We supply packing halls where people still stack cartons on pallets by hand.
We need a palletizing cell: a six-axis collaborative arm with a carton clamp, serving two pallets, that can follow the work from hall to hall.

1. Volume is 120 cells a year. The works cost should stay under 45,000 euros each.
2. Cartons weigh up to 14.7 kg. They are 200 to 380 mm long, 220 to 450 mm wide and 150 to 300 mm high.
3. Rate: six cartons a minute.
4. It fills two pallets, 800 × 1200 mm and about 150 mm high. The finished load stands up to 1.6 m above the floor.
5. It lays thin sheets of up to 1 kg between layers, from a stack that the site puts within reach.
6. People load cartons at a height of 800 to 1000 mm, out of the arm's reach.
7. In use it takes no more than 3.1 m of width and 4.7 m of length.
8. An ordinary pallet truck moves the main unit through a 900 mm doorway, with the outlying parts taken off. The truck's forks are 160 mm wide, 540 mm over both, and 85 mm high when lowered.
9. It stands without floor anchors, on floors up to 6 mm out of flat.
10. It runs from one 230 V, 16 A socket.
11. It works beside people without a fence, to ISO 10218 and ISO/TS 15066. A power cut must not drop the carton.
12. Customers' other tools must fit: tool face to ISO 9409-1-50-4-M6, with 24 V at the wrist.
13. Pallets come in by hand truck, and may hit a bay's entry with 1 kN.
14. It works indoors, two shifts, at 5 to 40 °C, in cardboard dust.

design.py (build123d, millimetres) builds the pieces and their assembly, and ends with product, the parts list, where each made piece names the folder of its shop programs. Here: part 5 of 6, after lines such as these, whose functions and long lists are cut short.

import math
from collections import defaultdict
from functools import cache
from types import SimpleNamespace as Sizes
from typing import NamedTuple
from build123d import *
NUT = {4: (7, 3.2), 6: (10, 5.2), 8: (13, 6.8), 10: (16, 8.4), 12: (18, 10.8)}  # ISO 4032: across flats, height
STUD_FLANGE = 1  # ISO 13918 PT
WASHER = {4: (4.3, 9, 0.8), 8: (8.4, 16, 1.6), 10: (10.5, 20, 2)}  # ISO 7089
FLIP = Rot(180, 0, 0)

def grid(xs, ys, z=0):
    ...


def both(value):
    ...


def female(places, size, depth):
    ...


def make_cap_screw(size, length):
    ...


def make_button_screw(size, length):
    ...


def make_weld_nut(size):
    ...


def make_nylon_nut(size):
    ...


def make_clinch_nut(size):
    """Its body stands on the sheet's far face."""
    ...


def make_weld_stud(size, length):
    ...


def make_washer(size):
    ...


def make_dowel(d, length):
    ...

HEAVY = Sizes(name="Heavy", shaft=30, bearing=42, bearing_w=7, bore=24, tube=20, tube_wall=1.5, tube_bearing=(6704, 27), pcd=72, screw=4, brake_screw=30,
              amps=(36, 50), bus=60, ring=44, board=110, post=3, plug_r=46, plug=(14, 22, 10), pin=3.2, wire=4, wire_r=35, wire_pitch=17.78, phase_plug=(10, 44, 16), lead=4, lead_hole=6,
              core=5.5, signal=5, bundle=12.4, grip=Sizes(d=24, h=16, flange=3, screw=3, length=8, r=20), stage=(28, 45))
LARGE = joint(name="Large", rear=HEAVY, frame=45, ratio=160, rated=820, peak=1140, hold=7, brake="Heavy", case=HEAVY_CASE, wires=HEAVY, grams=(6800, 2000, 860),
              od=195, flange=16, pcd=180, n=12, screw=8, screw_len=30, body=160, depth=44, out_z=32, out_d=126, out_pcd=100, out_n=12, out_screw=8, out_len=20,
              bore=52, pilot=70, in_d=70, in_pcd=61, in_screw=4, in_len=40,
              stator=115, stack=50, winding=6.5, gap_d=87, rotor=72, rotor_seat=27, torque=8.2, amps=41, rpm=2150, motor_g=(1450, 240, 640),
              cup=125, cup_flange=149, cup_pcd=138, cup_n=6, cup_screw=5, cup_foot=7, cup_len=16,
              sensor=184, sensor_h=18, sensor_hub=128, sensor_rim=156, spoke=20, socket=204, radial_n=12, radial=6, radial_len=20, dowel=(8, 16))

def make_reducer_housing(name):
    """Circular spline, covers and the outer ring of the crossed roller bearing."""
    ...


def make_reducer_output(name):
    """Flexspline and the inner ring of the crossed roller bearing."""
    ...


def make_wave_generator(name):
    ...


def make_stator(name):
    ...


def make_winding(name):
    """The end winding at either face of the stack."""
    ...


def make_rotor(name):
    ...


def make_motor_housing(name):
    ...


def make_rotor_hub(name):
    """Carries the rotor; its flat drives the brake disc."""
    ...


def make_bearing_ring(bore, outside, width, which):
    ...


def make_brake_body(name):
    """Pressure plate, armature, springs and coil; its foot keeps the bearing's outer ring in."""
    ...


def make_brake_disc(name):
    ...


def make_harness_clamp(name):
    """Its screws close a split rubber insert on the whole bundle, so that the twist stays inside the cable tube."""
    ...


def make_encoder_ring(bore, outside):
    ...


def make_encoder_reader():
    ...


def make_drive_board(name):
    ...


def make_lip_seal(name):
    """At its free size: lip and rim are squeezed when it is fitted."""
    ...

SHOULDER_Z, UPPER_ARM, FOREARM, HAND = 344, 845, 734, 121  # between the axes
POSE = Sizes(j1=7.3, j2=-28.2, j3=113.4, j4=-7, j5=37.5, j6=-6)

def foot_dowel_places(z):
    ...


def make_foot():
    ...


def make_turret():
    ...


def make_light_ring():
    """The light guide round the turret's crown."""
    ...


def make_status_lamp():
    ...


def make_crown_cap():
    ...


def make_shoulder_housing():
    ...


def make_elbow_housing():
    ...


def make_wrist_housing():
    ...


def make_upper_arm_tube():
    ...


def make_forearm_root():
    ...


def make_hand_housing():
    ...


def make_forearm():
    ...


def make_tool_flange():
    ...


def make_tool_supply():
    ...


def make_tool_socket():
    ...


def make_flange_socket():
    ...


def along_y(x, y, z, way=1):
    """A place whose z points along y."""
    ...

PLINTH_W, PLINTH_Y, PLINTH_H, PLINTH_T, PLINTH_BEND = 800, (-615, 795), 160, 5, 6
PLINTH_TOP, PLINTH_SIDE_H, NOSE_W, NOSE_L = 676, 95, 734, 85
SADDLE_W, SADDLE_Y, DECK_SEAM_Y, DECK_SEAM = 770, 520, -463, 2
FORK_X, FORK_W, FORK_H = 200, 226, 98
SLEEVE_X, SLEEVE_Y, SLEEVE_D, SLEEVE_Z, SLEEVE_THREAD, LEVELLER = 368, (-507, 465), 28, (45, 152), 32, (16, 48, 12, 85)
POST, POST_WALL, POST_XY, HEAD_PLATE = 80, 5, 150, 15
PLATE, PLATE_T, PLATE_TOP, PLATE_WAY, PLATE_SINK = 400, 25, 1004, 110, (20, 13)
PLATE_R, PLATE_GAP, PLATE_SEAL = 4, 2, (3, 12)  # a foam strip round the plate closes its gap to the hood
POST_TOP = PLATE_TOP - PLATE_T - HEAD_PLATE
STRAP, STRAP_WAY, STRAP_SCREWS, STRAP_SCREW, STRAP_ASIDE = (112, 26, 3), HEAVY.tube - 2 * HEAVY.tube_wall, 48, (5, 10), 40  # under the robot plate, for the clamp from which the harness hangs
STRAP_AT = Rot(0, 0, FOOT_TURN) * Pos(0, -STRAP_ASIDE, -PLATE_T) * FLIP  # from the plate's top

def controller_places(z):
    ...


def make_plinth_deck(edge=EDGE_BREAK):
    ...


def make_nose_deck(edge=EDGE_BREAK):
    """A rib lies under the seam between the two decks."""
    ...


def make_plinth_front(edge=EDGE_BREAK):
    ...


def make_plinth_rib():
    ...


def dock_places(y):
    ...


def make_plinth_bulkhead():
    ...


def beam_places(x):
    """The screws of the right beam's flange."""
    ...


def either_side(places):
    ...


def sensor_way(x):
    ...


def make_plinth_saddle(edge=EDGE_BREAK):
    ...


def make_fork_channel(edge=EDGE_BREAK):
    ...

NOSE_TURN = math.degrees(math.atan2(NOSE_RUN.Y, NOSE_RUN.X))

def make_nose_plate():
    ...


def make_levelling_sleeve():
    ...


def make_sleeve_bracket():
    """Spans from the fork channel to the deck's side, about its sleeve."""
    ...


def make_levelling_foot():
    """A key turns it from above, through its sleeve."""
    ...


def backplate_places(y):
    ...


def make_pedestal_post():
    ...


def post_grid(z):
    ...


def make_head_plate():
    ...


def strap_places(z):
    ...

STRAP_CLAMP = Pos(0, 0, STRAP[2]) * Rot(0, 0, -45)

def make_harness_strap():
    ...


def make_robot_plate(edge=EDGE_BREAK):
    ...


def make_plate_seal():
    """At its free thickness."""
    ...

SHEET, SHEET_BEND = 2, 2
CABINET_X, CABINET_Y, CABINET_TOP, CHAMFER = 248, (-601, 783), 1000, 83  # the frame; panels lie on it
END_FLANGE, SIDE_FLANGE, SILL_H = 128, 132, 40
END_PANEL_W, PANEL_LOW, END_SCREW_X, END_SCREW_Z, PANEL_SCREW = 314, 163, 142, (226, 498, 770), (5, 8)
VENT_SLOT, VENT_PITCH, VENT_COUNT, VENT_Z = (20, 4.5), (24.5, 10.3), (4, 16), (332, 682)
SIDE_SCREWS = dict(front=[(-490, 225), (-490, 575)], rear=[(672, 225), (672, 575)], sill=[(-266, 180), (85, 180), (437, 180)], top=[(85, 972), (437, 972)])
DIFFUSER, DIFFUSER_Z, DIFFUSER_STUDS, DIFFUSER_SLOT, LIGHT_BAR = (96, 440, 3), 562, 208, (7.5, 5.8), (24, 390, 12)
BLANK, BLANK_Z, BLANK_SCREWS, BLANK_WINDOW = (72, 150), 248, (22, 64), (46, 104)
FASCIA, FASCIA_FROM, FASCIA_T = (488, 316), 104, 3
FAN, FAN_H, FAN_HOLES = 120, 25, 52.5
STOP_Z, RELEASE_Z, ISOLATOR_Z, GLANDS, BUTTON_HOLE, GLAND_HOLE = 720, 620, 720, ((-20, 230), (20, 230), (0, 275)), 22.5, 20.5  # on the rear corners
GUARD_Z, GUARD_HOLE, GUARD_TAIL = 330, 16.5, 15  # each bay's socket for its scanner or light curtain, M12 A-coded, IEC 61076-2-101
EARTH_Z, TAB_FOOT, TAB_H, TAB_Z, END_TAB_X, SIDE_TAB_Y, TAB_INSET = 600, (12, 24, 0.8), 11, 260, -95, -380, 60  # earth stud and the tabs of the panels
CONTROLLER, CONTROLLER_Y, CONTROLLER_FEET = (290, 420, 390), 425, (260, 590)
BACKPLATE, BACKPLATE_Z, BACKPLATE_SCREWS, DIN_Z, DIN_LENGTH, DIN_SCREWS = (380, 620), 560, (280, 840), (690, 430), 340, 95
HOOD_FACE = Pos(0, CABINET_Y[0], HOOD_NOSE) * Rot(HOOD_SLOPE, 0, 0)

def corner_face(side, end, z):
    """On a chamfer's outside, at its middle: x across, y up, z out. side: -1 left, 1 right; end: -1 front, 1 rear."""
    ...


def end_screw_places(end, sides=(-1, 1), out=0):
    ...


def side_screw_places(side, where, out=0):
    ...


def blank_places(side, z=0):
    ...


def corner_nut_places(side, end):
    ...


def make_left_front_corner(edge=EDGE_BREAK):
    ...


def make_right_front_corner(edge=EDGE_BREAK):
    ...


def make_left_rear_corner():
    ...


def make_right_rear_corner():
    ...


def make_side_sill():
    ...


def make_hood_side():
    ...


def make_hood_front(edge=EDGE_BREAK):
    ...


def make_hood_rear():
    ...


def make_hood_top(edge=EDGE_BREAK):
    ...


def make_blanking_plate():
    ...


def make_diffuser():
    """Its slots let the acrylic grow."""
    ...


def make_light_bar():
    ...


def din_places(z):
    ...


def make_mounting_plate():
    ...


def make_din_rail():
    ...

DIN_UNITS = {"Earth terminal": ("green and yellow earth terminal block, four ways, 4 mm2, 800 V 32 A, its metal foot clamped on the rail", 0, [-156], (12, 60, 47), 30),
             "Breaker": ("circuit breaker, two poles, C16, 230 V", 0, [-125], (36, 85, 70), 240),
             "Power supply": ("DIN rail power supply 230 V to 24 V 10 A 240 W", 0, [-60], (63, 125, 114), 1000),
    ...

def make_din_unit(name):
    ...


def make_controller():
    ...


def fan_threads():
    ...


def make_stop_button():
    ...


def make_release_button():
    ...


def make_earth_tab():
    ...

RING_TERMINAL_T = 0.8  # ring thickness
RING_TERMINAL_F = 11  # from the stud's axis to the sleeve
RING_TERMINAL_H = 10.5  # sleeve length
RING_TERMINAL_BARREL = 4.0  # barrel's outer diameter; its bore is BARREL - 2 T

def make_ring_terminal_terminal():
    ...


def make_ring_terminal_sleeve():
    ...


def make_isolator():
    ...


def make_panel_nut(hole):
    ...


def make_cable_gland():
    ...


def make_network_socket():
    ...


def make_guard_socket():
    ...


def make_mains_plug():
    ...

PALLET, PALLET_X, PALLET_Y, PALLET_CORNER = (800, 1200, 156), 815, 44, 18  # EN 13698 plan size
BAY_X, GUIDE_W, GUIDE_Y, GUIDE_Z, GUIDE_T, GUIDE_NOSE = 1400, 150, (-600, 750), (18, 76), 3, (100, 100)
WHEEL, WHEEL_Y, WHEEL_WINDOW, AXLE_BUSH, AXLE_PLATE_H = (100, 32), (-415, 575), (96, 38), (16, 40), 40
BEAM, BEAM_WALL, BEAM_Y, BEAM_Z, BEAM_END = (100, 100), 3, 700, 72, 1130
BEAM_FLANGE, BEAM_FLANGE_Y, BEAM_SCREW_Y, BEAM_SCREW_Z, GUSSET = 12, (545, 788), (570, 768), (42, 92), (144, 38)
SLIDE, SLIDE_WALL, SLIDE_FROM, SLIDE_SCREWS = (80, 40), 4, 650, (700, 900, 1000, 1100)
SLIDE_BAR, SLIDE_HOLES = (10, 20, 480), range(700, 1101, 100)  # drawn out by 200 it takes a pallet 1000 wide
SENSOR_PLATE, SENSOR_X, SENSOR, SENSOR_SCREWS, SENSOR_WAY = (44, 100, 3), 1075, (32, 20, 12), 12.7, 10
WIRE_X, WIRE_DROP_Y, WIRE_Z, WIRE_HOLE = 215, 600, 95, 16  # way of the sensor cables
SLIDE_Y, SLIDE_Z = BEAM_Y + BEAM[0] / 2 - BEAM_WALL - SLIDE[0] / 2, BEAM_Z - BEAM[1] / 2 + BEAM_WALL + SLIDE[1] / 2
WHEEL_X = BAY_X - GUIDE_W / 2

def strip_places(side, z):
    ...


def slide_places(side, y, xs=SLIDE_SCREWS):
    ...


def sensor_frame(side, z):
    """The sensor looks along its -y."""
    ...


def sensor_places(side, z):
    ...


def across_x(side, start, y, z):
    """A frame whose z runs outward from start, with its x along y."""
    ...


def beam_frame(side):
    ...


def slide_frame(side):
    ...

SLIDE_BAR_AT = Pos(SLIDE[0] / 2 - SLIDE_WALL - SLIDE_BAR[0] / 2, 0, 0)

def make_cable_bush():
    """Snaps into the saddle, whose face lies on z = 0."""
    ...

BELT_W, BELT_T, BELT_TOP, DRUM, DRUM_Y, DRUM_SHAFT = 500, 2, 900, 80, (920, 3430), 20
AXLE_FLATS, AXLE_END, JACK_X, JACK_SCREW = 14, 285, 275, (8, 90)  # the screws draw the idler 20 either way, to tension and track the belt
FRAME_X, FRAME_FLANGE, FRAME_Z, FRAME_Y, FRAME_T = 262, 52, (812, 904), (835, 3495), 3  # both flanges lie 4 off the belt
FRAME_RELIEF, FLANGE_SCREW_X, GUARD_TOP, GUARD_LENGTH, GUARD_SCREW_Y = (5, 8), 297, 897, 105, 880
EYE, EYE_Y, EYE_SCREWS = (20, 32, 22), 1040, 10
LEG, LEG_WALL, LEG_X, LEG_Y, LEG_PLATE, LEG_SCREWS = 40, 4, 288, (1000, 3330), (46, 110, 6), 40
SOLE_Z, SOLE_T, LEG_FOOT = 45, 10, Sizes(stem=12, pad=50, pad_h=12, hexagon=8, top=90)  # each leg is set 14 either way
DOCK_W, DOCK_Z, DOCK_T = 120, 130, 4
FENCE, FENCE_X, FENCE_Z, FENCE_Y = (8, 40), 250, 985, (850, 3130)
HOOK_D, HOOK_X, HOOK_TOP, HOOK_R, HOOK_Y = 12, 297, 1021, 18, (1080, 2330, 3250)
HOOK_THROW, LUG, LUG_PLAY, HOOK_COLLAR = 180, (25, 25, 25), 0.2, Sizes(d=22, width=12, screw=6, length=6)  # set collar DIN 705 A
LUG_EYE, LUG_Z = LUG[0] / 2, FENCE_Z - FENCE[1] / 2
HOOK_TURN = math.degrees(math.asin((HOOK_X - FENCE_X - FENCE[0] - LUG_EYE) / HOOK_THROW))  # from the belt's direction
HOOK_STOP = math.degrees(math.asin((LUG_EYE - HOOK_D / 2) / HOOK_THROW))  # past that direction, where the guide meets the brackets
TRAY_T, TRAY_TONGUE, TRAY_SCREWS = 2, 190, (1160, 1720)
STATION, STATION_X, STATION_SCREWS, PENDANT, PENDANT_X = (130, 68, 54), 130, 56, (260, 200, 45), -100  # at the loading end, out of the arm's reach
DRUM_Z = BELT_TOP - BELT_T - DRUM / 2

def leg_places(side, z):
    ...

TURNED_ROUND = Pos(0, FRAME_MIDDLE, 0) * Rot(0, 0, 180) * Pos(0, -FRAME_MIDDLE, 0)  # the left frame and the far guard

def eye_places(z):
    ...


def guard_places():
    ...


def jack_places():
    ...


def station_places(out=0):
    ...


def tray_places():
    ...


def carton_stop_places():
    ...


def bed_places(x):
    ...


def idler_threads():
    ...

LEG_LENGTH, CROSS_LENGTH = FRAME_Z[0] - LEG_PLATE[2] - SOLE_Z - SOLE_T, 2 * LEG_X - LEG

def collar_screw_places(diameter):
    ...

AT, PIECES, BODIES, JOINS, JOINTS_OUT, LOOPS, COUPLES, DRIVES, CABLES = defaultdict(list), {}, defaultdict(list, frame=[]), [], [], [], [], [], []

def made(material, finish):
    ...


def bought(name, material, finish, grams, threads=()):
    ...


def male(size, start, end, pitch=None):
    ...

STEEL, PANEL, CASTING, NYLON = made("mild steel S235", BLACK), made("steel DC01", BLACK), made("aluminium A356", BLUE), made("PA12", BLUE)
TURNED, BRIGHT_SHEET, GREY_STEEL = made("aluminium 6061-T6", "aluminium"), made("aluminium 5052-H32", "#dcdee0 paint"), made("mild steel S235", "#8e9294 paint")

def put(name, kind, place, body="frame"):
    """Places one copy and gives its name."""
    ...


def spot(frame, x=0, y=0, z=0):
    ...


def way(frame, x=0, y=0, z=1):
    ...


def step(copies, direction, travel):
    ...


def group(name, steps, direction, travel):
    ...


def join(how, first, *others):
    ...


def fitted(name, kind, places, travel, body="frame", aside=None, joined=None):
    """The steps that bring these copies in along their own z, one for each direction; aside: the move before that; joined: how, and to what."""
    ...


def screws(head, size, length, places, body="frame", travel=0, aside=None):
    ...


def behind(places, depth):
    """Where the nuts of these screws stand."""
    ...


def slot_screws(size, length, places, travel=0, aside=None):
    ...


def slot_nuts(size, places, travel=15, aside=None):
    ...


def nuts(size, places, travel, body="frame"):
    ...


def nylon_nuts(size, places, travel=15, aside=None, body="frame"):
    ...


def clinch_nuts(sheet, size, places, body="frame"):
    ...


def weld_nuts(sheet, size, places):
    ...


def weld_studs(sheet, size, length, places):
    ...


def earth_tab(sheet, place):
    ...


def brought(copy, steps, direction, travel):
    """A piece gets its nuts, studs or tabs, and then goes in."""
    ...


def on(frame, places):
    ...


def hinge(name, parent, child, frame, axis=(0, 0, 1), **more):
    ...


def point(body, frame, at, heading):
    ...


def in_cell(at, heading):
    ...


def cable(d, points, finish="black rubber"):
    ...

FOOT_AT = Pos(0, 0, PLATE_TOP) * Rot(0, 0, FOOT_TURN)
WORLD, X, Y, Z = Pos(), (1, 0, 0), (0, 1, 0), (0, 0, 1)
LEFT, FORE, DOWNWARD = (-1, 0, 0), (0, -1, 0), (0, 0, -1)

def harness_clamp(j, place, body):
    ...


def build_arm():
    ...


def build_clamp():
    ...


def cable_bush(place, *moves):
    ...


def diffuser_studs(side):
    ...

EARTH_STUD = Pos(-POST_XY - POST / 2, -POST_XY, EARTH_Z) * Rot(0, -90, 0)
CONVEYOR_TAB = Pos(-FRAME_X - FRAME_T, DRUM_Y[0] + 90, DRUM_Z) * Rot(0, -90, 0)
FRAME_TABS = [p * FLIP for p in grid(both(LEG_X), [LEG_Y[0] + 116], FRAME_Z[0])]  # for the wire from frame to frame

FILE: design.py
# Each panel that comes off has its own earth wire: its tab, and the tab on the plinth
PANEL_TABS = {name: (along_y(END_TAB_X, y, TAB_Z, -end), Pos(END_TAB_X, y - end * TAB_INSET, PLINTH_H)) for name, end, y in zip(("front", "rear"), (-1, 1), CABINET_Y)}
PANEL_TABS |= {name: (Pos(side * CABINET_X, SIDE_TAB_Y, TAB_Z) * Rot(0, -90 * side, 0), Pos(side * (CABINET_X - TAB_INSET), SIDE_TAB_Y, PLINTH_H)) for name, side in (("left", -1), ("right", 1))}


def build_base():
    """The welded plinth, pedestal and cabinet frame."""
    deck, saddle, front = put("Plinth deck", STEEL, WORLD), put("Plinth saddle", STEEL, WORLD), put("Plinth front", STEEL, Pos(0, PLINTH_Y[0], 0))
    nose_deck = put("Nose deck", STEEL, WORLD)
    ribs = [put("Plinth rib", STEEL, Pos(0, y - PLINTH_T / 2, 0)) for y in (*both(POST_XY), DECK_SEAM_Y)]
    bulkheads = [put("Plinth bulkhead", STEEL, Pos(0, y, 0)) for y in (SADDLE_Y, PLINTH_Y[1] - PLINTH_T)]
    channels = [put("Fork channel", STEEL, Pos(x, 0, 0)) for x in both(FORK_X)]
    noses = [put("Nose plate", STEEL, Pos(side * NOSE_W / 2, PLINTH_Y[0] + PLINTH_T, 0) * Rot(0, 0, 90 + side * (NOSE_TURN - 90)) * Pos(0, -PLINTH_T * (side < 0), 0)) for side in (-1, 1)]
    sleeves = [put("Levelling sleeve", STEEL, p) for p in grid(both(SLEEVE_X), SLEEVE_Y)]
    brackets = [put("Sleeve bracket", STEEL, p * Rot(0, 0, 180 * (p.position.X < 0))) for p in grid(both(SLEEVE_X), SLEEVE_Y)]
    posts, head = [put("Pedestal post", STEEL, p) for p in post_grid(PLINTH_H)], put("Head plate", STEEL, Pos(0, 0, POST_TOP))
    corners = [put(f"{a} {b} corner", PANEL, WORLD) for a in ("Left", "Right") for b in ("front", "rear")]
    sills, sides = ([put(name, PANEL, Pos(x, 0, 0)) for x in (-CABINET_X, CABINET_X - SHEET)] for name in ("Side sill", "Hood side"))
    lip, tail, top = (put(name, PANEL, WORLD) for name in ("Hood front", "Hood rear", "Hood top"))
    join("weld", deck, *ribs, bulkheads[0], *brackets[1::2], *posts, *sills)  # MIG fillets
    join("weld", nose_deck, ribs[-1], front, *brackets[::2], *corners[::2])
    join("weld", saddle, *bulkheads, *corners[1::2])
    join("weld", front, *noses)
    join("weld", head, *posts)
    for k, channel in enumerate(channels):
        join("weld", channel, front, *ribs, *bulkheads, *brackets[2 * k:2 * k + 2])
    for bracket, sleeve in zip(brackets, sleeves):
        join("weld", bracket, sleeve)
    for k in (0, 1):
        join("weld", sides[k], *corners[2 * k:2 * k + 2], top)  # TIG butt seams, ground flush
    join("weld", lip, *corners[::2])
    join("weld", tail, *corners[1::2], top)
    feet = [put("Levelling foot", bought("levelling foot M16 x 75 with a hexagon socket, pad 48, steel", "steel", "zinc steel", 260, [male(LEVELLER[0], LEVELLER[3], LEVELLER[2] + 4)]), p) for p in grid(both(SLEEVE_X), SLEEVE_Y)]
    walls = []
    for corner, (side, end) in zip(corners, ((-1, -1), (-1, 1), (1, -1), (1, 1))):
        parts = clinch_nuts(corner, PANEL_SCREW[0], behind(corner_nut_places(side, end), SHEET))
        if end < 0:
            parts += clinch_nuts(corner, 3, behind(blank_places(side), SHEET)) + weld_studs(corner, 4, 12, diffuser_studs(side))
        walls += brought(corner, parts, Z, 850)
    for pair, row, travel in ((sills, "sill", 850), (sides, "top", 200)):
        for sheet, side in zip(pair, (-1, 1)):
            walls += brought(sheet, clinch_nuts(sheet, PANEL_SCREW[0], behind(side_screw_places(side, [row]), SHEET)), Z, travel)
    tabs = [s for name, (_, floor) in PANEL_TABS.items() for s in earth_tab({"rear": saddle, "front": nose_deck}.get(name, deck), floor)]
    return [{"put": [deck]}, step(ribs, DOWNWARD, 170), step(nose_deck, FORE, 20), step(brackets, DOWNWARD, 70), step(sleeves, Z, 130), step(bulkheads[0], Y, 20),
            *brought(saddle, weld_nuts(saddle, 10, behind(either_side(beam_places(SADDLE_W / 2)), PLINTH_T)), Z, 170),
            *brought(bulkheads[1], weld_nuts(bulkheads[1], 8, behind(dock_places(PLINTH_Y[1]), PLINTH_T)), Y, 20), step(front, FORE, 20),
            step(noses[0], (-1, 0, 0), 60), step(noses[1], X, 60), step(channels, DOWNWARD, 120), step(posts, Z, 20), step(head, Z, 20), *tabs, *weld_studs(posts[0], 6, 12, [EARTH_STUD]),
            *walls, step(lip, FORE, 120), step(tail, Y, 120), step(top, Z, 180), step(feet, DOWNWARD, 100),
            *(cable_bush(p * FLIP, [20 * v for v in way(p, *DOWNWARD)], [0, 0, -130]) for p in either_side([sensor_way(SADDLE_W / 2 - PLINTH_T)]))]


def build_cabinet():
    plate_at = Pos(0, -POST_XY - POST / 2, BACKPLATE_Z) * Rot(90, 0, 0)
    backplate = put("Mounting plate", made("galvanised steel DX51D", "zinc steel"), plate_at)
    electrics = [{"put": [backplate]}, *clinch_nuts(backplate, PANEL_SCREW[0], behind(on(plate_at, din_places(3)), 3))]
    rail_at = [plate_at * Pos(0, z - BACKPLATE_Z, 3) for z in DIN_Z]
    rails = [put("DIN rail", bought(f"DIN rail 35 x 7.5, {DIN_LENGTH} long", "steel", "zinc steel", 115), p) for p in rail_at]
    electrics += [step(rails, FORE, 20), *screws("Button", *PANEL_SCREW, on(plate_at, din_places(4)))]
    snapped = []
    for name, (kind, row, xs, _, grams) in DIN_UNITS.items():
        for x in xs:
            copy = put(name, bought(kind, "PC-ABS V0", "light grey plastic", grams), rail_at[row] * Pos(x, 0, 0))
            join("snap", rails[row], copy)
            snapped.append({"put": [copy], "path": [[0, -20, 0], [520, 0, 0]]})
    label = f"robot controller with a soft-starting 48 V {HEAVY.bus} A motor supply, fused 4 A control output, braking resistor, five two-channel safety inputs and 24 V 2 A for guards, 230 V 3000 W"
    controller = put("Controller", bought(label, "steel", "dark grey paint", 13000), Pos(0, 0, PLINTH_H))
    lug, lug_at = "crimp ring terminal M6, blue, 1.5-2.5 mm2", EARTH_STUD * Pos(0, 0, STUD_FLANGE)
    steps = [{"put": [controller], "path": [[0, 0, SILL_H + 5], [520, 0, 0]]}, {"group": "electrics", "steps": electrics},
             {"put": ["@electrics"], "path": [[0, -10, 0], [520, 0, 0]]}, *screws("Cap", 5, 8, backplate_places(-POST_XY - POST / 2 - 3)), *snapped,
             *(s for p in controller_places(PLINTH_H + 3) for s in screws("Cap", 5, 8, [p], travel=60, aside=(2 * p.position.X, 0, 0))),
             step([put("Earth ring", bought(lug, "copper, tinned", "tin", 1.06), lug_at), put("Earth ring sleeve", bought(lug, "pvc", "blue plastic", 0.09), lug_at)], LEFT, 80),
             *nylon_nuts(6, [lug_at * Pos(0, 0, RING_TERMINAL_T)], 80)]
    for side, corner in ((-1, "Left front corner-1"), (1, "Right front corner-1")):
        steps.append(cable_bush(Pos(side * WIRE_X, WIRE_DROP_Y, PLINTH_H), [0, 0, 70], [side * 200, 0, 0]))
        inside = corner_face(side, -1, DIFFUSER_Z) * Pos(0, 0, -SHEET) * Rot(0, 180, 0)
        diffuser = put("Diffuser", made("acrylic", "#b6e61e plastic"), inside)
        bar = put("Light bar", bought("green LED bar 390 mm, 24 V 5 W", "aluminium", "white plastic", 110), inside * Pos(0, 0, DIFFUSER[2]))
        join("glue", diffuser, bar)  # they are changed as one
        steps += [{"group": f"lamp {side + 2}", "steps": [{"put": [diffuser]}, step(bar, way(inside), 10)]}, {"put": [f"@lamp {side + 2}"], "path": [[-side * 40, 40, 0], [0, 110, 0], [side * 200, 0, 0]]}]
        on_studs = [p * Pos(0, 0, DIFFUSER[2]) for p in diffuser_studs(side)]
        steps += fitted("Washer", {"bought": "ISO7089 M4"}, on_studs, 140, aside=(0, -300, 0)) + nylon_nuts(4, [p * Pos(0, 0, WASHER[4][2]) for p in on_studs], 140, (0, -300, 0))
        face = corner_face(side, -1, BLANK_Z)
        steps += [step(put("Blanking plate", PANEL, face), way(face), 100), *screws("Button", 3, 6, blank_places(side, SHEET))]
    stop, release, isolator = corner_face(1, 1, STOP_Z), corner_face(1, 1, RELEASE_Z), corner_face(-1, 1, ISOLATOR_Z)
    *glands, network = [corner_face(side, 1, z) * Pos(x, 0, 0) for side in (-1, 1) for x, z in GLANDS]
    guards = [corner_face(side, 1, GUARD_Z) for side in (-1, 1)]
    for name, label, finish, grams, hole, pitch, places in (("Cable gland", "cable gland M20 x 1.5 for 6 to 12 mm cable", "black plastic", 10, GLAND_HOLE, 1.5, glands),
                                                             ("Network socket", "RJ45 bulkhead coupler M20 x 1.5", "black plastic", 15, GLAND_HOLE, 1.5, [network]),
                                                             ("Guard socket", "circular connector M12 A, 8 pins, panel, front mount M16 x 1.5, 30 V, 2 A", "black plastic", 20, GUARD_HOLE, 1.5, guards),
                                                             ("Stop button", "emergency stop button 22 mm, two opening contacts, 24 V 3 A", "red plastic", 70, BUTTON_HOLE, 1, [stop]),
                                                             ("Release button", "shrouded push button 22 mm, one closing and one opening contact, 60 V 6 A", "yellow plastic", 40, BUTTON_HOLE, 1, [release]),
                                                             ("Isolator", "lockable main switch 22 mm, two poles, 230 V 20 A", "red plastic", 110, BUTTON_HOLE, 1, [isolator])):
        thread = round(hole - 0.5)
        for place in places:
            nut = bought(f"lock nut M{thread} x {pitch}", "PA6", "black plastic", 2, [{"male": False, "d": thread, "pitch": pitch, "from": [0, 0, -SHEET], "to": [0, 0, -SHEET - 5]}])
            steps.append(step(put(name, bought(label, "PA6", finish, grams, [male(thread, 0, -10, pitch)]), place), way(place), 100))
            steps.append({"put": [put(f"Lock nut M{thread}", nut, place)], "path": [[(60 if hole == BUTTON_HOLE else GUARD_TAIL) * v for v in way(place, 0, 0, -1)], [0, 0, 700 - place.position.Z], [-place.position.X, 0, 0], [0, 200, 0]]})
    dowels = [put("Dowel 8x24", {"bought": "ISO2338 8x24"}, p) for p in on(FOOT_AT, foot_dowel_places(-13))]
    robot_plate = put("Robot plate", STEEL, Pos(0, 0, PLATE_TOP))
    join("press", robot_plate, *dowels)
    seal = put("Plate seal", bought(f"self-adhesive closed-cell EPDM foam tape {PLATE_SEAL[1]} x {PLATE_SEAL[0]}, cut to length", "foam", "black rubber", 9), Pos(0, 0, CABINET_TOP + 1))
    join("glue", robot_plate, seal)
    under = Pos(0, 0, PLATE_TOP) * STRAP_AT
    strap = [step(put("Harness strap", made("galvanised steel DX51D", "zinc steel"), under), DOWNWARD, 20), *screws("Cap", *STRAP_SCREW, on(under, strap_places(STRAP[2]))),
             *harness_clamp(LARGE, under * STRAP_CLAMP, "frame")]
    steps += [*brought(robot_plate, [{"put": [seal], "in_place": "wound"}, *strap], Z, 40), *screws("Cap", 12, 25, post_grid(PLATE_TOP - PLATE_SINK[1]), travel=50), step(dowels, Z, 30)]
    wire_stop_circuit(stop, release, glands[3:], guards)
    return steps + wire_cabinet(isolator, glands, network)


def close_cabinet():
    steps = []
    for end, name in ((-1, "Front panel"), (1, "Rear panel")):
        frame = Plane((0, CABINET_Y[end > 0], 0), x_dir=(-end, 0, 0), z_dir=(0, end, 0)).location
        panel = put(name, PANEL, frame)
        mats = [put("Dust filter", bought("washable dust filter in a frame of magnet strip", "felt and ferrite rubber", "black felt", 40), frame * Pos(0, z, -6)) for z in (VENT_Z if end < 0 else VENT_Z[:1])]
        join("magnet", panel, *mats)
        parts = [{"put": [panel]}, *earth_tab(panel, PANEL_TABS[name.split()[0].lower()][0]), step(mats, (0, -end, 0), 20)]
        if end > 0:
            fan = put("Fan", bought("fan 120 x 25 with threaded corners, 24 V 3 W", "PBT-GF30", "black plastic", 140, female(*fan_threads())), frame * Pos(0, VENT_Z[1], 0))
            parts += [step(fan, FORE, 20), *screws("Button", 4, 10, on(frame * Pos(0, VENT_Z[1], SHEET), fan_threads()[0]))]
        steps += [*group(name.lower(), parts, (0, end, 0), 60), *screws("Button", *PANEL_SCREW, end_screw_places(end, out=SHEET))]
    for side, name in ((-1, "left"), (1, "right")):
        panel = put("Side panel", PANEL, Pos(CABINET_X if side > 0 else -CABINET_X - SHEET, 0, 0))
        steps += [*brought(panel, earth_tab(panel, PANEL_TABS[name][0]), (side, 0, 0), 200), *screws("Button", *PANEL_SCREW, side_screw_places(side, SIDE_SCREWS, SHEET))]
    fascia = put("Fascia", made("acrylic", "black plastic"), HOOD_FACE * Pos(0, FASCIA_FROM + FASCIA[1] / 2, 0))
    join("glue", "Hood top-1", fascia)  # foam tape, which lets the acrylic grow
    return [*steps, step(fascia, way(HOOD_FACE), 30)]

# Supply rails and what hangs on them:
#   230 V 16 A   plug, gland, isolator, breaker; from there to the 24 V supply, the controller and the belt inverter, which all stay on through a stop.
#   Earth        the cord's core ends on the earth terminal, which grips rail and mounting plate and feeds the frame's stud. The four panels have a wire each,
#                and the drum motor's lead carries earth to the conveyor's left frame, and a wire from there to the right one.
#   48 V 60 A    motor rail: controller, both contactors in series, then 10 mm2 cores from plug to plug of the three heavy boards. A 30 A fuse in the elbow's
#                outgoing plug guards the 2.5 mm2 cores to the wrist. Each board drives its motor (three red leads; heavy 36 A and 50 A at peak, light 10 A and 20 A).
#                The shoulder at peak torque and full speed draws 46 A; the controller plans joint moves within 56 A in all and 25 A beyond the elbow.
#   48 V 4 A     control rail: the controller's fused output, the contactors' second poles, then the signal lead, beside the fieldbus pair. On each board it feeds
#                logic, gate drivers, both encoder heads, the gauge foil's two bridges (white lead) and the 24 V brake, at half duty (thin red lead).
#                The status lamp takes this rail and the fieldbus from the first board's outgoing plug.
#   24 V 3 A     the interface in the tool flange, which is the fieldbus's last node: the two tool sockets with three inputs and three outputs each, and, through the
#                plug in the flange's middle, supply and bus of the clamp's board. That board is the wrist joints' own, with both its rails on 24 V; it drives the
#                clamp motor, its brake and the vacuum pump, and reads the motor's encoder (white lead).
#   24 V 10 A    power supply, by two-core cables: computer, network switch, safety relay, fan. The computer reads both pallet sensors and the carton sensor,
#                switches each bay's light bar, and feeds the pendant.
#   Network      the switch links computer, controller, pendant, the socket for the plant, and the belt inverter, which runs the belt until the carton sensor
#                sees a carton at the stop. Jobs, start, pause and a changed pallet are entered on the pendant, whose lead reaches the front of both bays.
#   Stop         the buttons on cabinet, stop station and pendant lie in series in both channels of the safety relay. At once it opens the controller's two safety
#                inputs, so that the arm brakes on its motors, and the inverter's two for safe torque off. After 0.5 s it drops both contactors, each on a contact
#                of its own; either one cuts motor rail and control rail, so that the gates go dead and all brakes close, whatever charge is left. The clamp keeps
#                its carton. The reset, at the stop station, works only through both mirror contacts and the release button's opening contact.
#   Guards       each bay's socket gives 24 V to the scanner or light curtain that the site's layout calls for, and leads its two outputs and both channels of a stop button
#                at the bay's mouth to safety inputs of the controller. While a bay's field is broken, or its socket is empty, the controller holds the arm to
#                250 mm/s and to its contact limit. The pallet sensors only start and end a job.
#   Contact      each joint's torque is read twice: two bridges, two amplifiers and two processors, each with a bus driver of its own. The controller compares both
#                with the motor's current, and stops the arm if one passes the limit or they disagree.
#   Release      while it is held, the release button bridges the control rail's poles alone. The boards then short their motors, and lift the brake of the
#                joint that is chosen on the pendant: it can be pushed by hand, damped and without drive power.
CONTROL_CORE = 2.5  # 1 mm2
TERMINAL_Y = -POST_XY - POST / 2 - 40
STATION_AT = TURNED_ROUND * along_y(-STATION_X, FRAME_Y[0] - FRAME_T, DRUM_Z, -1)
PENDANT_AT = TURNED_ROUND * along_y(-PENDANT_X, FRAME_Y[0] - FRAME_T, GUARD_TOP - 5 - PENDANT[1] / 2, -1)


def terminal(copy, way_up, shift=0, leaving=True):
    """On the top or the bottom of a unit on the DIN rails."""
    name, _, number = copy.partition("-")
    _, row, xs, (_, height, depth), _ = DIN_UNITS[name]
    return in_cell((xs[int(number or 1) - 1] + shift, TERMINAL_Y + max(60 - depth, 0), DIN_Z[row] + way_up * height / 2), (0, 0, way_up if leaving else -way_up))


def link(d, a, b, way_up, finish, shift=0):
    """A loop between two units on one rail."""
    start, end = terminal(a, way_up, shift), terminal(b, way_up, -shift, False)
    (xa, y, za), (xb, _, zb) = start[1], end[1]
    cable(d, [start, in_cell(((xa + xb) / 2, y, way_up * (max(way_up * za, way_up * zb) + 22 + abs(xb - xa) / 8)), (xb - xa, 0, 0)), end], finish)


def to_controller(z, end):
    """From the mounting plate's right edge at one height to the controller's face at another."""
    return [in_cell((175, TERMINAL_Y, z), X), in_cell((WIRE_X, -170, z), Y), in_cell((WIRE_X, -10, (z + end) / 2), Y), in_cell((POST_XY, 60, end), LEFT),
            in_cell((70, CONTROLLER_Y - CONTROLLER[1] / 2, end), Y)]


def to_right_corner(z, place, depth):
    """From the same edge along the right wall to the back of a unit in the rear corner."""
    return [in_cell((175, TERMINAL_Y - 10, z), X), in_cell((WIRE_X + 15, -170, z), Y), in_cell((WIRE_X + 15, 300, z), Y), in_cell((175, 640, place.position.Z), (-0.2, 1, 0)), point("frame", place, (0, 0, -depth), Z)]


def wire_stop_circuit(stop, release, glands, guards):
    yellow, relay = "yellow plastic", "Safety relay"
    link(5, "Power supply", relay, 1, "blue plastic", 20)
    link(5, relay, "Belt inverter", 1, yellow, 18)
    cable(5, [terminal(relay, 1, 6), *to_right_corner(830, stop, 45)], yellow)
    cable(5, [terminal(relay, -1, 18), *to_controller(572, 440)], yellow)
    for number in (1, 2):  # coil and mirror contact
        cable(5, [terminal(relay, -1, 10 * number - 10), terminal(f"Contactor-{number}", 1, -20, False)], yellow)
    for d, shift, z, finish in ((HEAVY.core, 8, 545, "red rubber"), (CONTROL_CORE, 20, 532, "orange rubber")):
        cable(d, [terminal("Contactor-1", 1, shift), *to_controller(z, z - 130)], finish)
        link(d, "Contactor-1", "Contactor-2", -1, finish, shift)
    cable(5, [terminal("Contactor-1", 1, 24), *to_right_corner(520, release, 45)], "orange rubber")
    under = FRAME_Z[0] - 30
    for gland, x, shift, z, end in zip(glands, (STATION_X + 60, STATION_X + 48), (-4, -12), (845, 860), (STATION_AT * Pos(0, -STATION[1] / 2, 25), PENDANT_AT * Pos(0, -PENDANT[1] / 2, 22))):
        cable(7, [terminal(relay, 1, shift), *to_right_corner(z, gland, 12), point("frame", gland, (0, 0, 24), Z), in_cell((x + 40, 880, 500), Z), in_cell((x, 1200, under), Y),
                  in_cell((x, LEG_Y[1] - 200, under), Y), point("frame", end, (0, -70, -70), Z), point("frame", end, (0, 0, 0), Y)], yellow)
    cable(4, [terminal(relay, -1, -18), terminal("Network switch", 1, 8, False)], "green plastic")  # the network and supply cores of the pendant's lead
    for side, socket in zip((-1, 1), guards):
        cable(6, [point("frame", socket, (0, 0, -GUARD_TAIL), DOWNWARD), in_cell((side * 110, CONTROLLER_Y + CONTROLLER[1] / 2, GUARD_Z), FORE)], yellow)


def wire_cabinet(isolator, glands, network):
    at, y = in_cell, TERMINAL_Y
    plug_at = Pos(-420, 1150, 18) * Rot(90, 0, 0)
    plug = put("Mains plug", bought("earthed mains plug CEE 7/7, 230 V 16 A", "PVC", "black plastic", 45), plug_at)
    cable(8, [point("frame", plug_at, (0, 0, 62), Z), at((-340, 900, 30), (0.3, -1, 0.5)), point("frame", glands[1], (0, 0, 24), DOWNWARD), point("frame", glands[1], (0, 0, -12), DOWNWARD), at((-195, 660, 320), Z),
              at((-180, 630, ISOLATOR_Z - 100), Z), point("frame", isolator, (0, -5, -55), Z)])
    cable(8, [point("frame", isolator, (0, 5, -55), DOWNWARD), at((-WIRE_X, 400, 880), FORE), at((-WIRE_X, -190, 880), FORE), terminal("Breaker", 1, 0, False)])
    earth = "#9ac81e plastic"
    cable(3.5, [terminal("Breaker", 1, -6), at((-143, y, 752), LEFT), terminal("Earth terminal", 1, 0, False)], earth)  # the cord's own core, which passes isolator and breaker unbroken
    cable(3.5, [terminal("Earth terminal", -1), at((-185, y + 8, 640), (-1, 0.6, 0)), at((-203, -185, 645), Y), point("frame", EARTH_STUD, (RING_TERMINAL_F + RING_TERMINAL_H, 0, STUD_FLANGE + RING_TERMINAL_BARREL / 2), LEFT)], earth)
    for tab, floor in PANEL_TABS.values():
        cable(3.5, [point("frame", tab, (0, 0, TAB_H), Z), point("frame", tab, (0, 0, 1.5 * TAB_INSET), Z), at(tuple(floor.position + 70 * (Vector(way(tab)) + Vector(0, 0, 0.8))), DOWNWARD),
                    point("frame", floor, (0, 0, TAB_H), DOWNWARD)], earth)
    cable(3.5, [at((-AXLE_END, DRUM_Y[0] + 5, DRUM_Z), (-1, 0.6, 0)), at((-AXLE_END - 16, DRUM_Y[0] + 50, DRUM_Z), Y), point("frame", CONVEYOR_TAB, (0, 0, TAB_H), DOWNWARD)], earth)
    left, right = FRAME_TABS
    cable(3.5, [point("frame", left, (0, 0, TAB_H), Z), point("frame", left, (40, 0, 40), X), point("frame", right, (-40, 0, 40), X), point("frame", right, (0, 0, TAB_H), DOWNWARD)], earth)
    link(5, "Breaker", "Power supply", -1, "black rubber", 8)
    link(7, "Breaker", "Belt inverter", -1, "black rubber", -12)
    link(5, "Computer", "Network switch", -1, "green plastic", 9)
    cable(5, [terminal("Power supply", -1, 20), terminal("Computer", 1, 50, False)], "blue plastic")
    cable(5, [terminal("Power supply", -1, 26), terminal("Network switch", 1, -9, False)], "blue plastic")
    cable(8, [terminal("Breaker", -1, -2), at((-60, y - 20, 560), X), *to_controller(558, 500)])
    cable(5, [terminal("Network switch", -1, 9), *to_controller(320, 340)], "green plastic")
    cable(5, [terminal("Network switch", -1, 0), *to_right_corner(305, network, 10)], "green plastic")
    cable(5, [terminal("Network switch", 1, 0), at((60, y - 30, 555), (1, 0, 0.6)), terminal("Belt inverter", -1, -16, False)], "green plastic")
    cable(5, [terminal("Power supply", 1, 10), at((60, y - 15, 835), X), at((WIRE_X + 12, -170, 850), Y), at((WIRE_X + 12, 400, 800), Y), at((FAN / 2, CABINET_Y[1] - FAN_H / 2, VENT_Z[1]), LEFT)], "blue plastic")
    cable(7, [terminal("Belt inverter", -1), at((0, y - 50, 545), LEFT), at((-150, y - 20, 520), LEFT), at((-WIRE_X, -170, 480), Y), at((-WIRE_X, 560, 300), Y), point("frame", glands[0], (0, 0, -12), Z),
              point("frame", glands[0], (0, 0, 24), Z), at((-270, 850, 330), Z), at((-320, DRUM_Y[0] - 5, 800), Z), at((-AXLE_END, DRUM_Y[0], DRUM_Z), X)])
    cable(6, [terminal("Computer", -1, -30), at((-170, y, 300), LEFT), at((-WIRE_X - 14, -160, 300), Y), at((-WIRE_X - 10, 560, 330), Y), point("frame", glands[2], (0, 0, -12), Z),
              point("frame", glands[2], (0, 0, 24), Z), at((-280, 880, 380), Z), at((-322, EYE_Y - 20, 800), Z), at((-322, EYE_Y, FRAME_Z[1]), Z),
              at((-FLANGE_SCREW_X - EYE[0] / 2, EYE_Y, FRAME_Z[1] + EYE[2] - 6), X)], "grey plastic")
    for side in (-1, 1):
        bar = corner_face(side, -1, DIFFUSER_Z + LIGHT_BAR[1] / 2 - 20) * Pos(0, 0, -SHEET - DIFFUSER[2] - LIGHT_BAR[2])
        cable(5, [terminal("Computer", 1, side * 10), at((side * 40 - 70, -390, 600), (side * 0.4, -1, 1)), point("frame", bar, (0, 0, 0), Z)], "blue plastic")
        cable(4, [terminal("Computer", -1, side * 18), at((side * 160, y, 260), (side, 0, 0)), at((side * (WIRE_X + 10), -160, 240), Y), at((side * WIRE_X, WIRE_DROP_Y - 60, 215), Y),
                  at((side * WIRE_X, WIRE_DROP_Y, PLINTH_H - 2), DOWNWARD), at((side * 270, BEAM_Y - 30, FORK_H + 24), (side, 1, 0)), at((side * (SADDLE_W / 2 - 15), BEAM_Y, WIRE_Z), (side, 0, 0)),
                  at((side * (SENSOR_X - 25), BEAM_Y, WIRE_Z), (side, 0, 0)), at((side * SENSOR_X, BEAM_Y, BEAM_Z + BEAM[1] / 2 + SENSOR_PLATE[2]), Z)], "grey plastic")
    return [step(plug, Z, 50)]


def build_bay(side):
    hand, outward, middle = "Left" if side < 0 else "Right", (side, 0, 0), sum(GUIDE_Z) / 2
    beam, flange = put(f"{hand} rear beam", STEEL, beam_frame(side)), put("Beam flange", STEEL, Pos(SADDLE_W / 2 if side > 0 else -SADDLE_W / 2 - BEAM_FLANGE, 0, 0))
    gusset = put("Beam gusset", STEEL, Plane((side * (SADDLE_W / 2 + BEAM_FLANGE), BEAM_Y + BEAM[0] / 2, BEAM_Z + BEAM[1] / 2 - 9.5 + side * PLINTH_T / 2), x_dir=(side, 0, 0), z_dir=Y).location)
    rail, end = put(f"{hand} bay rail", STEEL, WORLD), put("Rail end", STEEL, Pos(side * WHEEL_X, GUIDE_Y[1] - GUIDE_T, 0))
    nose = put("Rail nose", STEEL, Pos(side * BAY_X, GUIDE_Y[0], middle) * Rot(0, 90 - 90 * side, 0))
    slide = put("Beam slide", STEEL, slide_frame(1) if side > 0 else Pos(0, 0, SLIDE_Z) * Rot(0, 180, 0) * Pos(0, 0, -SLIDE_Z) * slide_frame(1))
    bar = put("Slide bar", STEEL, AT["Beam slide"][-1] * SLIDE_BAR_AT)
    join("weld", beam, flange, gusset)
    join("weld", slide, bar)
    stay = put("Rail stay", STEEL, across_x(side, BAY_X - GUIDE_W + GUIDE_T, SLIDE_Y, SLIDE_Z))
    join("weld", rail, end, nose, slide, stay)
    steps = [{"put": [rail]}, *clinch_nuts(rail, PANEL_SCREW[0], behind(strip_places(side, GUIDE_Z[1]), GUIDE_T)), step(stay, DOWNWARD, 60), step(end, Y, 20), step(nose, FORE, 120),
             *brought(slide, [step(bar, (-side, 0, 0), SLIDE_BAR[2] + 10)], (-side, 0, 0), 20)]
    wheel_kind, reach = f"polyurethane wheel {WHEEL[0]} x {WHEEL[1]} with axle bush", AXLE_BUSH[1] / 2 + GUIDE_T
    for k, y in enumerate(WHEEL_Y):
        name, centre = f"{hand.lower()} wheel {k + 1}", along_y(side * WHEEL_X, y, WHEEL[0] / 2)
        plates = [put("Axle plate", STEEL, centre * Pos(0, 0, z)) for z in (-reach, reach - GUIDE_T)]
        wheel = [put("Wheel", bought(wheel_kind, "TPU", "#b9c832 plastic", 290), centre, name), put("Wheel bush", bought(wheel_kind, "steel", "zinc steel", 45), centre)]
        join("weld", rail, *plates)
        hinge(name, "frame", name, centre)
        bolt = [centre * Rot(180 * k, 0, 0) * Pos(0, 0, reach)]  # both heads look at the rail's middle
        steps += [step(plates, DOWNWARD, 60), step(wheel, DOWNWARD, 110), *slot_screws(10, 65, bolt, 67, (0, 0, -60)), *slot_nuts(10, behind(bolt, 2 * reach), 17, (0, 0, -60))]
    steps += [step(put("Edge strip", PANEL, strip_places(side, GUIDE_Z[1])[2]), Z, 40), *screws("Button", *PANEL_SCREW, strip_places(side, GUIDE_Z[1] + SHEET))]
    top = BEAM_Z + BEAM[1] / 2
    seat = top + SENSOR_PLATE[2]
    shim = put("Sensor plate", made("aluminium 5052-H32", "aluminium"), Pos(side * SENSOR_X, BEAM_Y, top if side > 0 else seat) * Rot(0, 90 - 90 * side, 0))
    sensor = put("Pallet sensor", bought("photoelectric sensor with background suppression, range 200 mm, 24 V 0.03 A", "zinc", "zinc", 40), sensor_frame(side, seat))
    return [*group(f"{hand} beam", [{"put": [beam]}, step(flange, (-side, 0, 0), 20), step(gusset, Y, 60)], outward, 40),
            *slot_screws(10, 30, either_side(beam_places(SADDLE_W / 2 + BEAM_FLANGE))[::side][:4]),
            *group(f"{hand} rail", steps, outward, BEAM_END - SLIDE_FROM + 40), *screws("Cap", 8, 16, slide_places(side, BEAM_Y + BEAM[0] / 2)),
            step(shim, Z, 40), step(sensor, Z, 40), *screws("Button", 3, 20, sensor_places(side, seat + SENSOR[2])),
            step(put("Pallet", {**bought("wooden pallet 800 x 1200", "pine", "beech", 25000), "prop": True}, Pos(side * PALLET_X, PALLET_Y, 0)), FORE, 1300)]


def build_guide(side, frame):
    """A side guide on its three brackets. Two nuts lock each bracket to the frame's lower flange, and a third draws its lug against a collar."""
    name, stainless = f"{'left' if side < 0 else 'right'} guide", made("stainless steel 304", "stainless steel")
    guide = put("Side guide", stainless, Pos(side * (FENCE_X + FENCE[0] / 2), sum(FENCE_Y) / 2, FENCE_Z), name)
    c = HOOK_COLLAR
    collar_kind = bought(f"set collar DIN 705 A {HOOK_D}, stainless", "stainless steel 304", "stainless steel", 24, female(collar_screw_places(c.d), c.screw, (c.d - HOOK_D) / 2))
    first, parts, last = [], [{"put": [guide]}], []
    for k, y in enumerate(HOOK_Y):
        crank, place = f"{name} bracket {k + 1}", Pos(side * HOOK_X, y, 0) * Rot(0, 0, 90 - side * HOOK_TURN)
        pivot, eye = place * Pos(0, 0, FRAME_Z[0] + FRAME_T), Pos(spot(place, -HOOK_THROW, 0, LUG_Z))
        hook, lug = put("Guide bracket", stainless, place, crank), put("Guide lug", stainless, eye, name)
        join("weld", guide, lug)
        upper = put(f"Nut M{HOOK_D}", {"bought": f"ISO4032 M{HOOK_D}"}, pivot, crank)
        first.append(step(upper, (side, 0, 0), 60))
        seat = eye * Pos(0, 0, LUG[2]) * Rot(0, 0, 90 - 90 * side)
        collar = [step(put("Bracket collar", collar_kind, seat, crank), DOWNWARD, 70), *screws("Set", c.screw, c.length, on(seat, collar_screw_places(HOOK_D + 2 * c.length)), crank)]
        parts += [step(lug, (side, 0, 0), 20), *brought(hook, collar, Z, 60), *nylon_nuts(HOOK_D, [eye * FLIP], 25, body=crank)]
        last += nuts(HOOK_D, behind([pivot], FRAME_T), 25, crank)
        if k == 0:
            swing = sorted(round(-side * (angle - HOOK_TURN), 1) for angle in (-HOOK_STOP, 180 + HOOK_STOP))
            hinge(crank, "frame", crank, pivot, range=swing, holds_by=[upper, frame])
            hinge(name, crank, name, eye)
        else:
            hinge(crank, "frame", crank, pivot)
            LOOPS.append({"between": [name, crank], "at": spot(eye), "axis": list(Z)})
    return [*first, *group(name, parts, Z, 130), *last]


def frame_nuts(places, depth):
    """They come into the frames' open sides."""
    return [s for side in (-1, 1) for s in nylon_nuts(6, behind([p for p in places if side * p.position.X > 0], depth), aside=(side * 60, 0, 0))]


def build_conveyor():
    frames = [put("Conveyor frame", GREY_STEEL, p) for p in (TURNED_ROUND, WORLD)]
    bed, web = put("Slider bed", made("galvanised steel DX51D", "zinc steel"), WORLD), FRAME_X + FRAME_T
    steps = [{"put": frames[:1]}, *earth_tab(frames[0], CONVEYOR_TAB), *earth_tab(frames[0], FRAME_TABS[0]),
             *brought(bed, clinch_nuts(bed, 6, behind(bed_places(FRAME_X), FRAME_T)), X, 30), *brought(frames[1], earth_tab(frames[1], FRAME_TABS[1]), X, 30),
             *screws("Cap", 6, 10, bed_places(web))]
    drums = []
    for y, name, label, threads, grams, inward in ((DRUM_Y[0], "Drum motor", "drum motor 80 x 518 with gearbox and thermal switch, 230 V 120 W, 0.3 m/s, 14 N m", (), 5200, FORE),
                                                   (DRUM_Y[1], "Idler", "idler drum 80 x 518 on ball bearings", female(*idler_threads()), 1600, Y)):
        place, body = Pos(0, y, DRUM_Z) * Rot(0, 90, 0), "idler" if threads else "belt"
        drums.append([put(f"{name} axle", bought(label, "steel", "steel", grams, threads), place), put(f"{name} shell", bought(label, "steel", "zinc steel", 3200), place, body)])
        hinge(body, "frame", body, place)
        steps.append(step(drums[-1], inward, 140))
    belt = put("Belt", {**bought("conveyor belt 500 x 2, PVC on fabric, closed by a hinged lacing", "PVC on fabric", "#2a2b2d rubber", 6400), "flexible": True}, Pos(0, sum(DRUM_Y) / 2, DRUM_Z))
    COUPLES.append({"follows": "idler", "drive": "belt", "between": [drums[0][1], drums[1][1]], "belt": belt})
    DRIVES.append({"joint": "belt", "by": drums[0], "rated": 14, "peak": 25, "speed": 420, "brake": False})
    steps.append({"put": [belt], "in_place": "wound"})
    size, length = JACK_SCREW
    for end in (WORLD, TURNED_ROUND):  # at the motor the screws push its axle home; at the idler they draw it out
        jacks, parts = on(end, jack_places()), []
        stand_off = DRUM_SHAFT / 2 + length - (DRUM_Y[0] - FRAME_Y[0] + FRAME_T) if end is WORLD else 0
        parts += screws("Hex", size, length, [p * Pos(0, 0, stand_off) for p in jacks], travel=100)
        if stand_off:
            parts = nuts(size, jacks, 15) + parts
        steps += [*brought(put("End guard", GREY_STEEL, end), parts + nuts(size, behind(jacks, FRAME_T), 100), way(end, *FORE), 130),
                  *screws("Cap", 6, 16, on(end, guard_places())), *nylon_nuts(6, behind(on(end, guard_places()), 2 * FRAME_T))]
    station = put("Stop station", bought("control station with emergency stop button, two opening contacts, and reset button, 24 V 3 A", "PC", "yellow plastic", 260), STATION_AT)
    pendant = put("Pendant", bought("touch pendant with emergency stop, enabling switch, magnet holder and 10 m lead, 24 V 12 W", "PC-ABS and ferrite", "dark grey plastic", 1000), PENDANT_AT)
    join("magnet", "End guard-2", pendant)
    steps += [step(station, Y, 20), *screws("Cap", 4, 60, on(TURNED_ROUND, station_places(STATION[2]))), step(pendant, Y, 20),
              step(put("Belt tray", made("galvanised steel DX51D", "zinc steel"), WORLD), DOWNWARD, 20), *screws("Cap", 6, 16, tray_places()), *frame_nuts(tray_places(), TRAY_T + FRAME_T)]
    eye = put("Carton sensor", bought("photoelectric sensor with background suppression, range 500 mm, 24 V 0.03 A", "ABS", "black plastic", 20), Pos(-FLANGE_SCREW_X, EYE_Y, FRAME_Z[1]))
    steps += [step(put("Carton stop", GREY_STEEL, WORLD), Z, 20), *screws("Cap", 6, 16, carton_stop_places()), *frame_nuts(carton_stop_places(), 2 * FRAME_T),
              step(eye, Z, 20), *screws("Cap", 3, 25, eye_places(FRAME_Z[1] + EYE[2]))]
    thread = LEG_FOOT.pad_h + LEG_FOOT.hexagon
    foot_kind = bought(f"levelling foot M{LEG_FOOT.stem} x {LEG_FOOT.top - thread} with a swivel pad {LEG_FOOT.pad}, steel", "steel", "zinc steel", 210, [male(LEG_FOOT.stem, LEG_FOOT.top, thread)])
    for k, y in enumerate(LEG_Y):
        legs, soles, heads = ([put(name, STEEL, p) for p in grid(both(LEG_X), [y], z)] for name, z in (("Conveyor leg", SOLE_Z + SOLE_T), ("Leg sole", SOLE_Z), ("Leg plate", FRAME_Z[0] - LEG_PLATE[2])))
        cross = put("Cross tube", STEEL, Pos(-CROSS_LENGTH / 2, y, DOCK_Z) * Rot(0, 90, 0))
        for leg, *others in zip(legs, soles, heads):
            join("weld", leg, cross, *others)
        feet = [s for p in grid(both(LEG_X), [y]) for s in brought(put("Conveyor foot", foot_kind, p), nuts(LEG_FOOT.stem, [p * Pos(0, 0, SOLE_Z - NUT[LEG_FOOT.stem][1])], 70), DOWNWARD, 60)]
        steps += group(f"trestle {k + 1}", [{"put": [cross]}, step(legs[0], LEFT, 20), step(legs[1], X, 20), step(soles, DOWNWARD, 20), step(heads, Z, 20), *feet], DOWNWARD, 20)
    steps += [s for side in (-1, 1) for s in screws("Cap", 6, 10, leg_places(side, FRAME_Z[0] + FRAME_T), travel=15, aside=(side * 60, 0, 0))]
    steps += build_guide(-1, frames[0]) + build_guide(1, frames[1])
    bolts = [p * FLIP for p in dock_places(LEG_Y[0] - LEG / 2 - DOCK_T)]
    return [step(put("Docking link", STEEL, WORLD), Y, 20), *slot_screws(8, 20, dock_places(PLINTH_Y[1] + DOCK_T)),
            *group("conveyor", steps, Y, 200), *slot_screws(8, 60, bolts), *nylon_nuts(8, behind(bolts, DOCK_T + LEG), 20)]


def over(x, y, z, turn):
    """Joint values that hold the tool flange, looking down, at a place."""
    r, h = math.hypot(x, y), z + HAND - PLATE_TOP - SHOULDER_Z
    elbow = math.acos((r * r + h * h - UPPER_ARM ** 2 - FOREARM ** 2) / (2 * UPPER_ARM * FOREARM))
    j2 = math.degrees(math.atan2(r, h) - math.atan2(FOREARM * math.sin(elbow), UPPER_ARM + FOREARM * math.cos(elbow)))
    angles = dict(j1=math.degrees(math.atan2(y, x)), j2=j2, j3=math.degrees(elbow), j4=0, j5=180 - j2 - math.degrees(elbow), j6=turn)
    return {name: round(angle - getattr(POSE, name)) for name, angle in angles.items()}


if __name__ == "__main__":
    ORDER = [*group("base", build_base(), Z, 10), *build_cabinet(), *build_arm(), *build_clamp(), *close_cabinet(), *build_bay(-1), *build_bay(1), *build_conveyor()]
    assembly = Compound(children=[
        *[place * make_plinth_deck() for place in AT["Plinth deck"]],  # Plinth deck
        *[place * make_plinth_saddle() for place in AT["Plinth saddle"]],  # Plinth saddle
        *[place * make_plinth_front() for place in AT["Plinth front"]],  # Plinth front
        *[place * make_nose_deck() for place in AT["Nose deck"]],  # Nose deck
        *[place * make_plinth_rib() for place in AT["Plinth rib"]],  # Plinth rib
        *[place * make_plinth_bulkhead() for place in AT["Plinth bulkhead"]],  # Plinth bulkhead
        *[place * make_fork_channel() for place in AT["Fork channel"]],  # Fork channel
        *[place * make_nose_plate() for place in AT["Nose plate"]],  # Nose plate
        *[place * make_levelling_sleeve() for place in AT["Levelling sleeve"]],  # Levelling sleeve
        *[place * make_sleeve_bracket() for place in AT["Sleeve bracket"]],  # Sleeve bracket
        *[place * make_pedestal_post() for place in AT["Pedestal post"]],  # Pedestal post
        *[place * make_head_plate() for place in AT["Head plate"]],  # Head plate
        *[place * make_left_front_corner() for place in AT["Left front corner"]],  # Left front corner
        *[place * make_left_rear_corner() for place in AT["Left rear corner"]],  # Left rear corner
        *[place * make_right_front_corner() for place in AT["Right front corner"]],  # Right front corner
        *[place * make_right_rear_corner() for place in AT["Right rear corner"]],  # Right rear corner
        *[place * make_side_sill() for place in AT["Side sill"]],  # Side sill
        *[place * make_hood_side() for place in AT["Hood side"]],  # Hood side
        *[place * make_hood_front() for place in AT["Hood front"]],  # Hood front
        *[place * make_hood_rear() for place in AT["Hood rear"]],  # Hood rear
        *[place * make_hood_top() for place in AT["Hood top"]],  # Hood top
        *[place * make_levelling_foot() for place in AT["Levelling foot"]],  # Levelling foot
        *[place * make_clinch_nut(5) for place in AT["Clinch nut M5"]],  # Clinch nut M5
        *[place * make_clinch_nut(3) for place in AT["Clinch nut M3"]],  # Clinch nut M3
        *[place * make_weld_stud(4, 12) for place in AT["Weld stud M4x12"]],  # Weld stud M4x12
        *[place * make_earth_tab() for place in AT["Earth tab"]],  # Earth tab
        *[place * make_weld_nut(10) for place in AT["Weld nut M10"]],  # Weld nut M10
        *[place * make_weld_nut(8) for place in AT["Weld nut M8"]],  # Weld nut M8
        *[place * make_weld_stud(6, 12) for place in AT["Weld stud M6x12"]],  # Weld stud M6x12
        *[place * make_cable_bush() for place in AT["Cable bush"]],  # Cable bush
        *[place * make_mounting_plate() for place in AT["Mounting plate"]],  # Mounting plate
        *[place * make_din_rail() for place in AT["DIN rail"]],  # DIN rail
        *[place * make_button_screw(5, 8) for place in AT["Button screw M5x8"]],  # Button screw M5x8
        *[place * make_din_unit("Earth terminal") for place in AT["Earth terminal"]],  # Earth terminal
        *[place * make_din_unit("Breaker") for place in AT["Breaker"]],  # Breaker
        *[place * make_din_unit("Power supply") for place in AT["Power supply"]],  # Power supply
        *[place * make_din_unit("Safety relay") for place in AT["Safety relay"]],  # Safety relay
        *[place * make_din_unit("Belt inverter") for place in AT["Belt inverter"]],  # Belt inverter
        *[place * make_din_unit("Computer") for place in AT["Computer"]],  # Computer
        *[place * make_din_unit("Network switch") for place in AT["Network switch"]],  # Network switch
        *[place * make_din_unit("Contactor") for place in AT["Contactor"]],  # Contactor
        *[place * make_controller() for place in AT["Controller"]],  # Controller

        *[place * make_cap_screw(5, 8) for place in AT["Cap screw M5x8"]],  # Cap screw M5x8
        *[place * make_ring_terminal_terminal() for place in AT["Earth ring"]],  # Earth ring
        *[place * make_ring_terminal_sleeve() for place in AT["Earth ring sleeve"]],  # Earth ring sleeve
        *[place * make_nylon_nut(6) for place in AT["Nylon nut M6"]],  # Nylon nut M6
        *[place * make_diffuser() for place in AT["Diffuser"]],  # Diffuser
        *[place * make_light_bar() for place in AT["Light bar"]],  # Light bar
        *[place * make_washer(4) for place in AT["Washer"]],  # Washer
        *[place * make_nylon_nut(4) for place in AT["Nylon nut M4"]],  # Nylon nut M4
        *[place * make_blanking_plate() for place in AT["Blanking plate"]],  # Blanking plate
        *[place * make_button_screw(3, 6) for place in AT["Button screw M3x6"]],  # Button screw M3x6
        *[place * make_stop_button() for place in AT["Stop button"]],  # Stop button
        *[place * make_panel_nut(BUTTON_HOLE) for place in AT["Lock nut M22"]],  # Lock nut M22
        *[place * make_release_button() for place in AT["Release button"]],  # Release button
        *[place * make_network_socket() for place in AT["Network socket"]],  # Network socket
        *[place * make_guard_socket() for place in AT["Guard socket"]],  # Guard socket
        *[place * make_panel_nut(GUARD_HOLE) for place in AT["Lock nut M16"]],  # Lock nut M16
        *[place * make_panel_nut(GLAND_HOLE) for place in AT["Lock nut M20"]],  # Lock nut M20
        *[place * make_isolator() for place in AT["Isolator"]],  # Isolator
        *[place * make_cable_gland() for place in AT["Cable gland"]],  # Cable gland
        *[place * make_dowel(8, 24) for place in AT["Dowel 8x24"]],  # Dowel 8x24
        *[place * make_robot_plate() for place in AT["Robot plate"]],  # Robot plate
        *[place * make_harness_strap() for place in AT["Harness strap"]],  # Harness strap
        *[place * make_harness_clamp("Large") for place in AT["Heavy harness clamp"]],  # Heavy harness clamp
        *[place * make_plate_seal() for place in AT["Plate seal"]],  # Plate seal
        *[place * make_cap_screw(12, 25) for place in AT["Cap screw M12x25"]],  # Cap screw M12x25
        *[place * make_mains_plug() for place in AT["Mains plug"]],  # Mains plug
        *[place * make_foot() for place in AT["Foot"]],  # Foot
        *[place * make_turret() for place in AT["Turret"]],  # Turret
        *[place * make_shoulder_housing() for place in AT["Shoulder housing"]],  # Shoulder housing
        *[place * make_elbow_housing() for place in AT["Elbow housing"]],  # Elbow housing
        *[place * make_upper_arm_tube() for place in AT["Upper arm tube"]],  # Upper arm tube
        *[place * make_forearm_root() for place in AT["Forearm root"]],  # Forearm root
        *[place * make_forearm() for place in AT["Forearm"]],  # Forearm
        *[place * make_wrist_housing() for place in AT["Wrist housing"]],  # Wrist housing
        *[place * make_hand_housing() for place in AT["Hand housing"]],  # Hand housing
        *[place * make_tool_flange() for place in AT["Tool flange"]],  # Tool flange
        *[place * make_tool_socket() for place in AT["Tool socket"]],  # Tool socket
        *[place * make_tool_supply() for place in AT["Tool supply"]],  # Tool supply
        *[place * make_flange_socket() for place in AT["Flange socket"]],  # Flange socket
        *[place * make_light_ring() for place in AT["Light ring"]],  # Light ring
        *[place * make_crown_cap() for place in AT["Crown cap"]],  # Crown cap
        *[place * make_status_lamp() for place in AT["Status lamp"]],  # Status lamp
        *[place * make_reducer_housing("Large") for place in AT["Base reducer housing"]],  # Base reducer housing
        *[place * make_reducer_output("Large") for place in AT["Base reducer output"]],  # Base reducer output
        *[place * make_wave_generator("Large") for place in AT["Base wave generator"]],  # Base wave generator
        *[place * make_stator("Large") for place in AT["Large stator"]],  # Large stator
        *[place * make_winding("Large") for place in AT["Large winding"]],  # Large winding
        *[place * make_rotor("Large") for place in AT["Large rotor"]],  # Large rotor
        *[place * make_rotor_hub("Large") for place in AT["Large rotor hub"]],  # Large rotor hub
        *[place * make_motor_housing("Large") for place in AT["Large motor housing"]],  # Large motor housing
        *[place * make_bearing_ring(HEAVY.shaft, HEAVY.bearing, HEAVY.bearing_w, "outer") for place in AT["Bearing 6806 outer ring"]],  # Bearing 6806 outer ring
        *[place * make_bearing_ring(HEAVY.shaft, HEAVY.bearing, HEAVY.bearing_w, "inner") for place in AT["Bearing 6806 inner ring"]],  # Bearing 6806 inner ring
        *[place * make_brake_body("Large") for place in AT["Heavy brake body"]],  # Heavy brake body
        *[place * make_brake_disc("Large") for place in AT["Heavy brake disc"]],  # Heavy brake disc
        *[place * make_encoder_ring(HEAVY.shaft, HEAVY.ring) for place in AT["Heavy motor encoder ring"]],  # Heavy motor encoder ring
        *[place * make_encoder_ring(HEAVY.tube, HEAVY.ring) for place in AT["Heavy joint encoder ring"]],  # Heavy joint encoder ring
        *[place * make_drive_board("Heavy") for place in AT["Heavy drive board"]],  # Heavy drive board
        *[place * make_encoder_reader() for place in AT["Encoder reader"]],  # Encoder reader
        *[place * make_lip_seal("Large") for place in AT["Large lip seal"]],  # Large lip seal
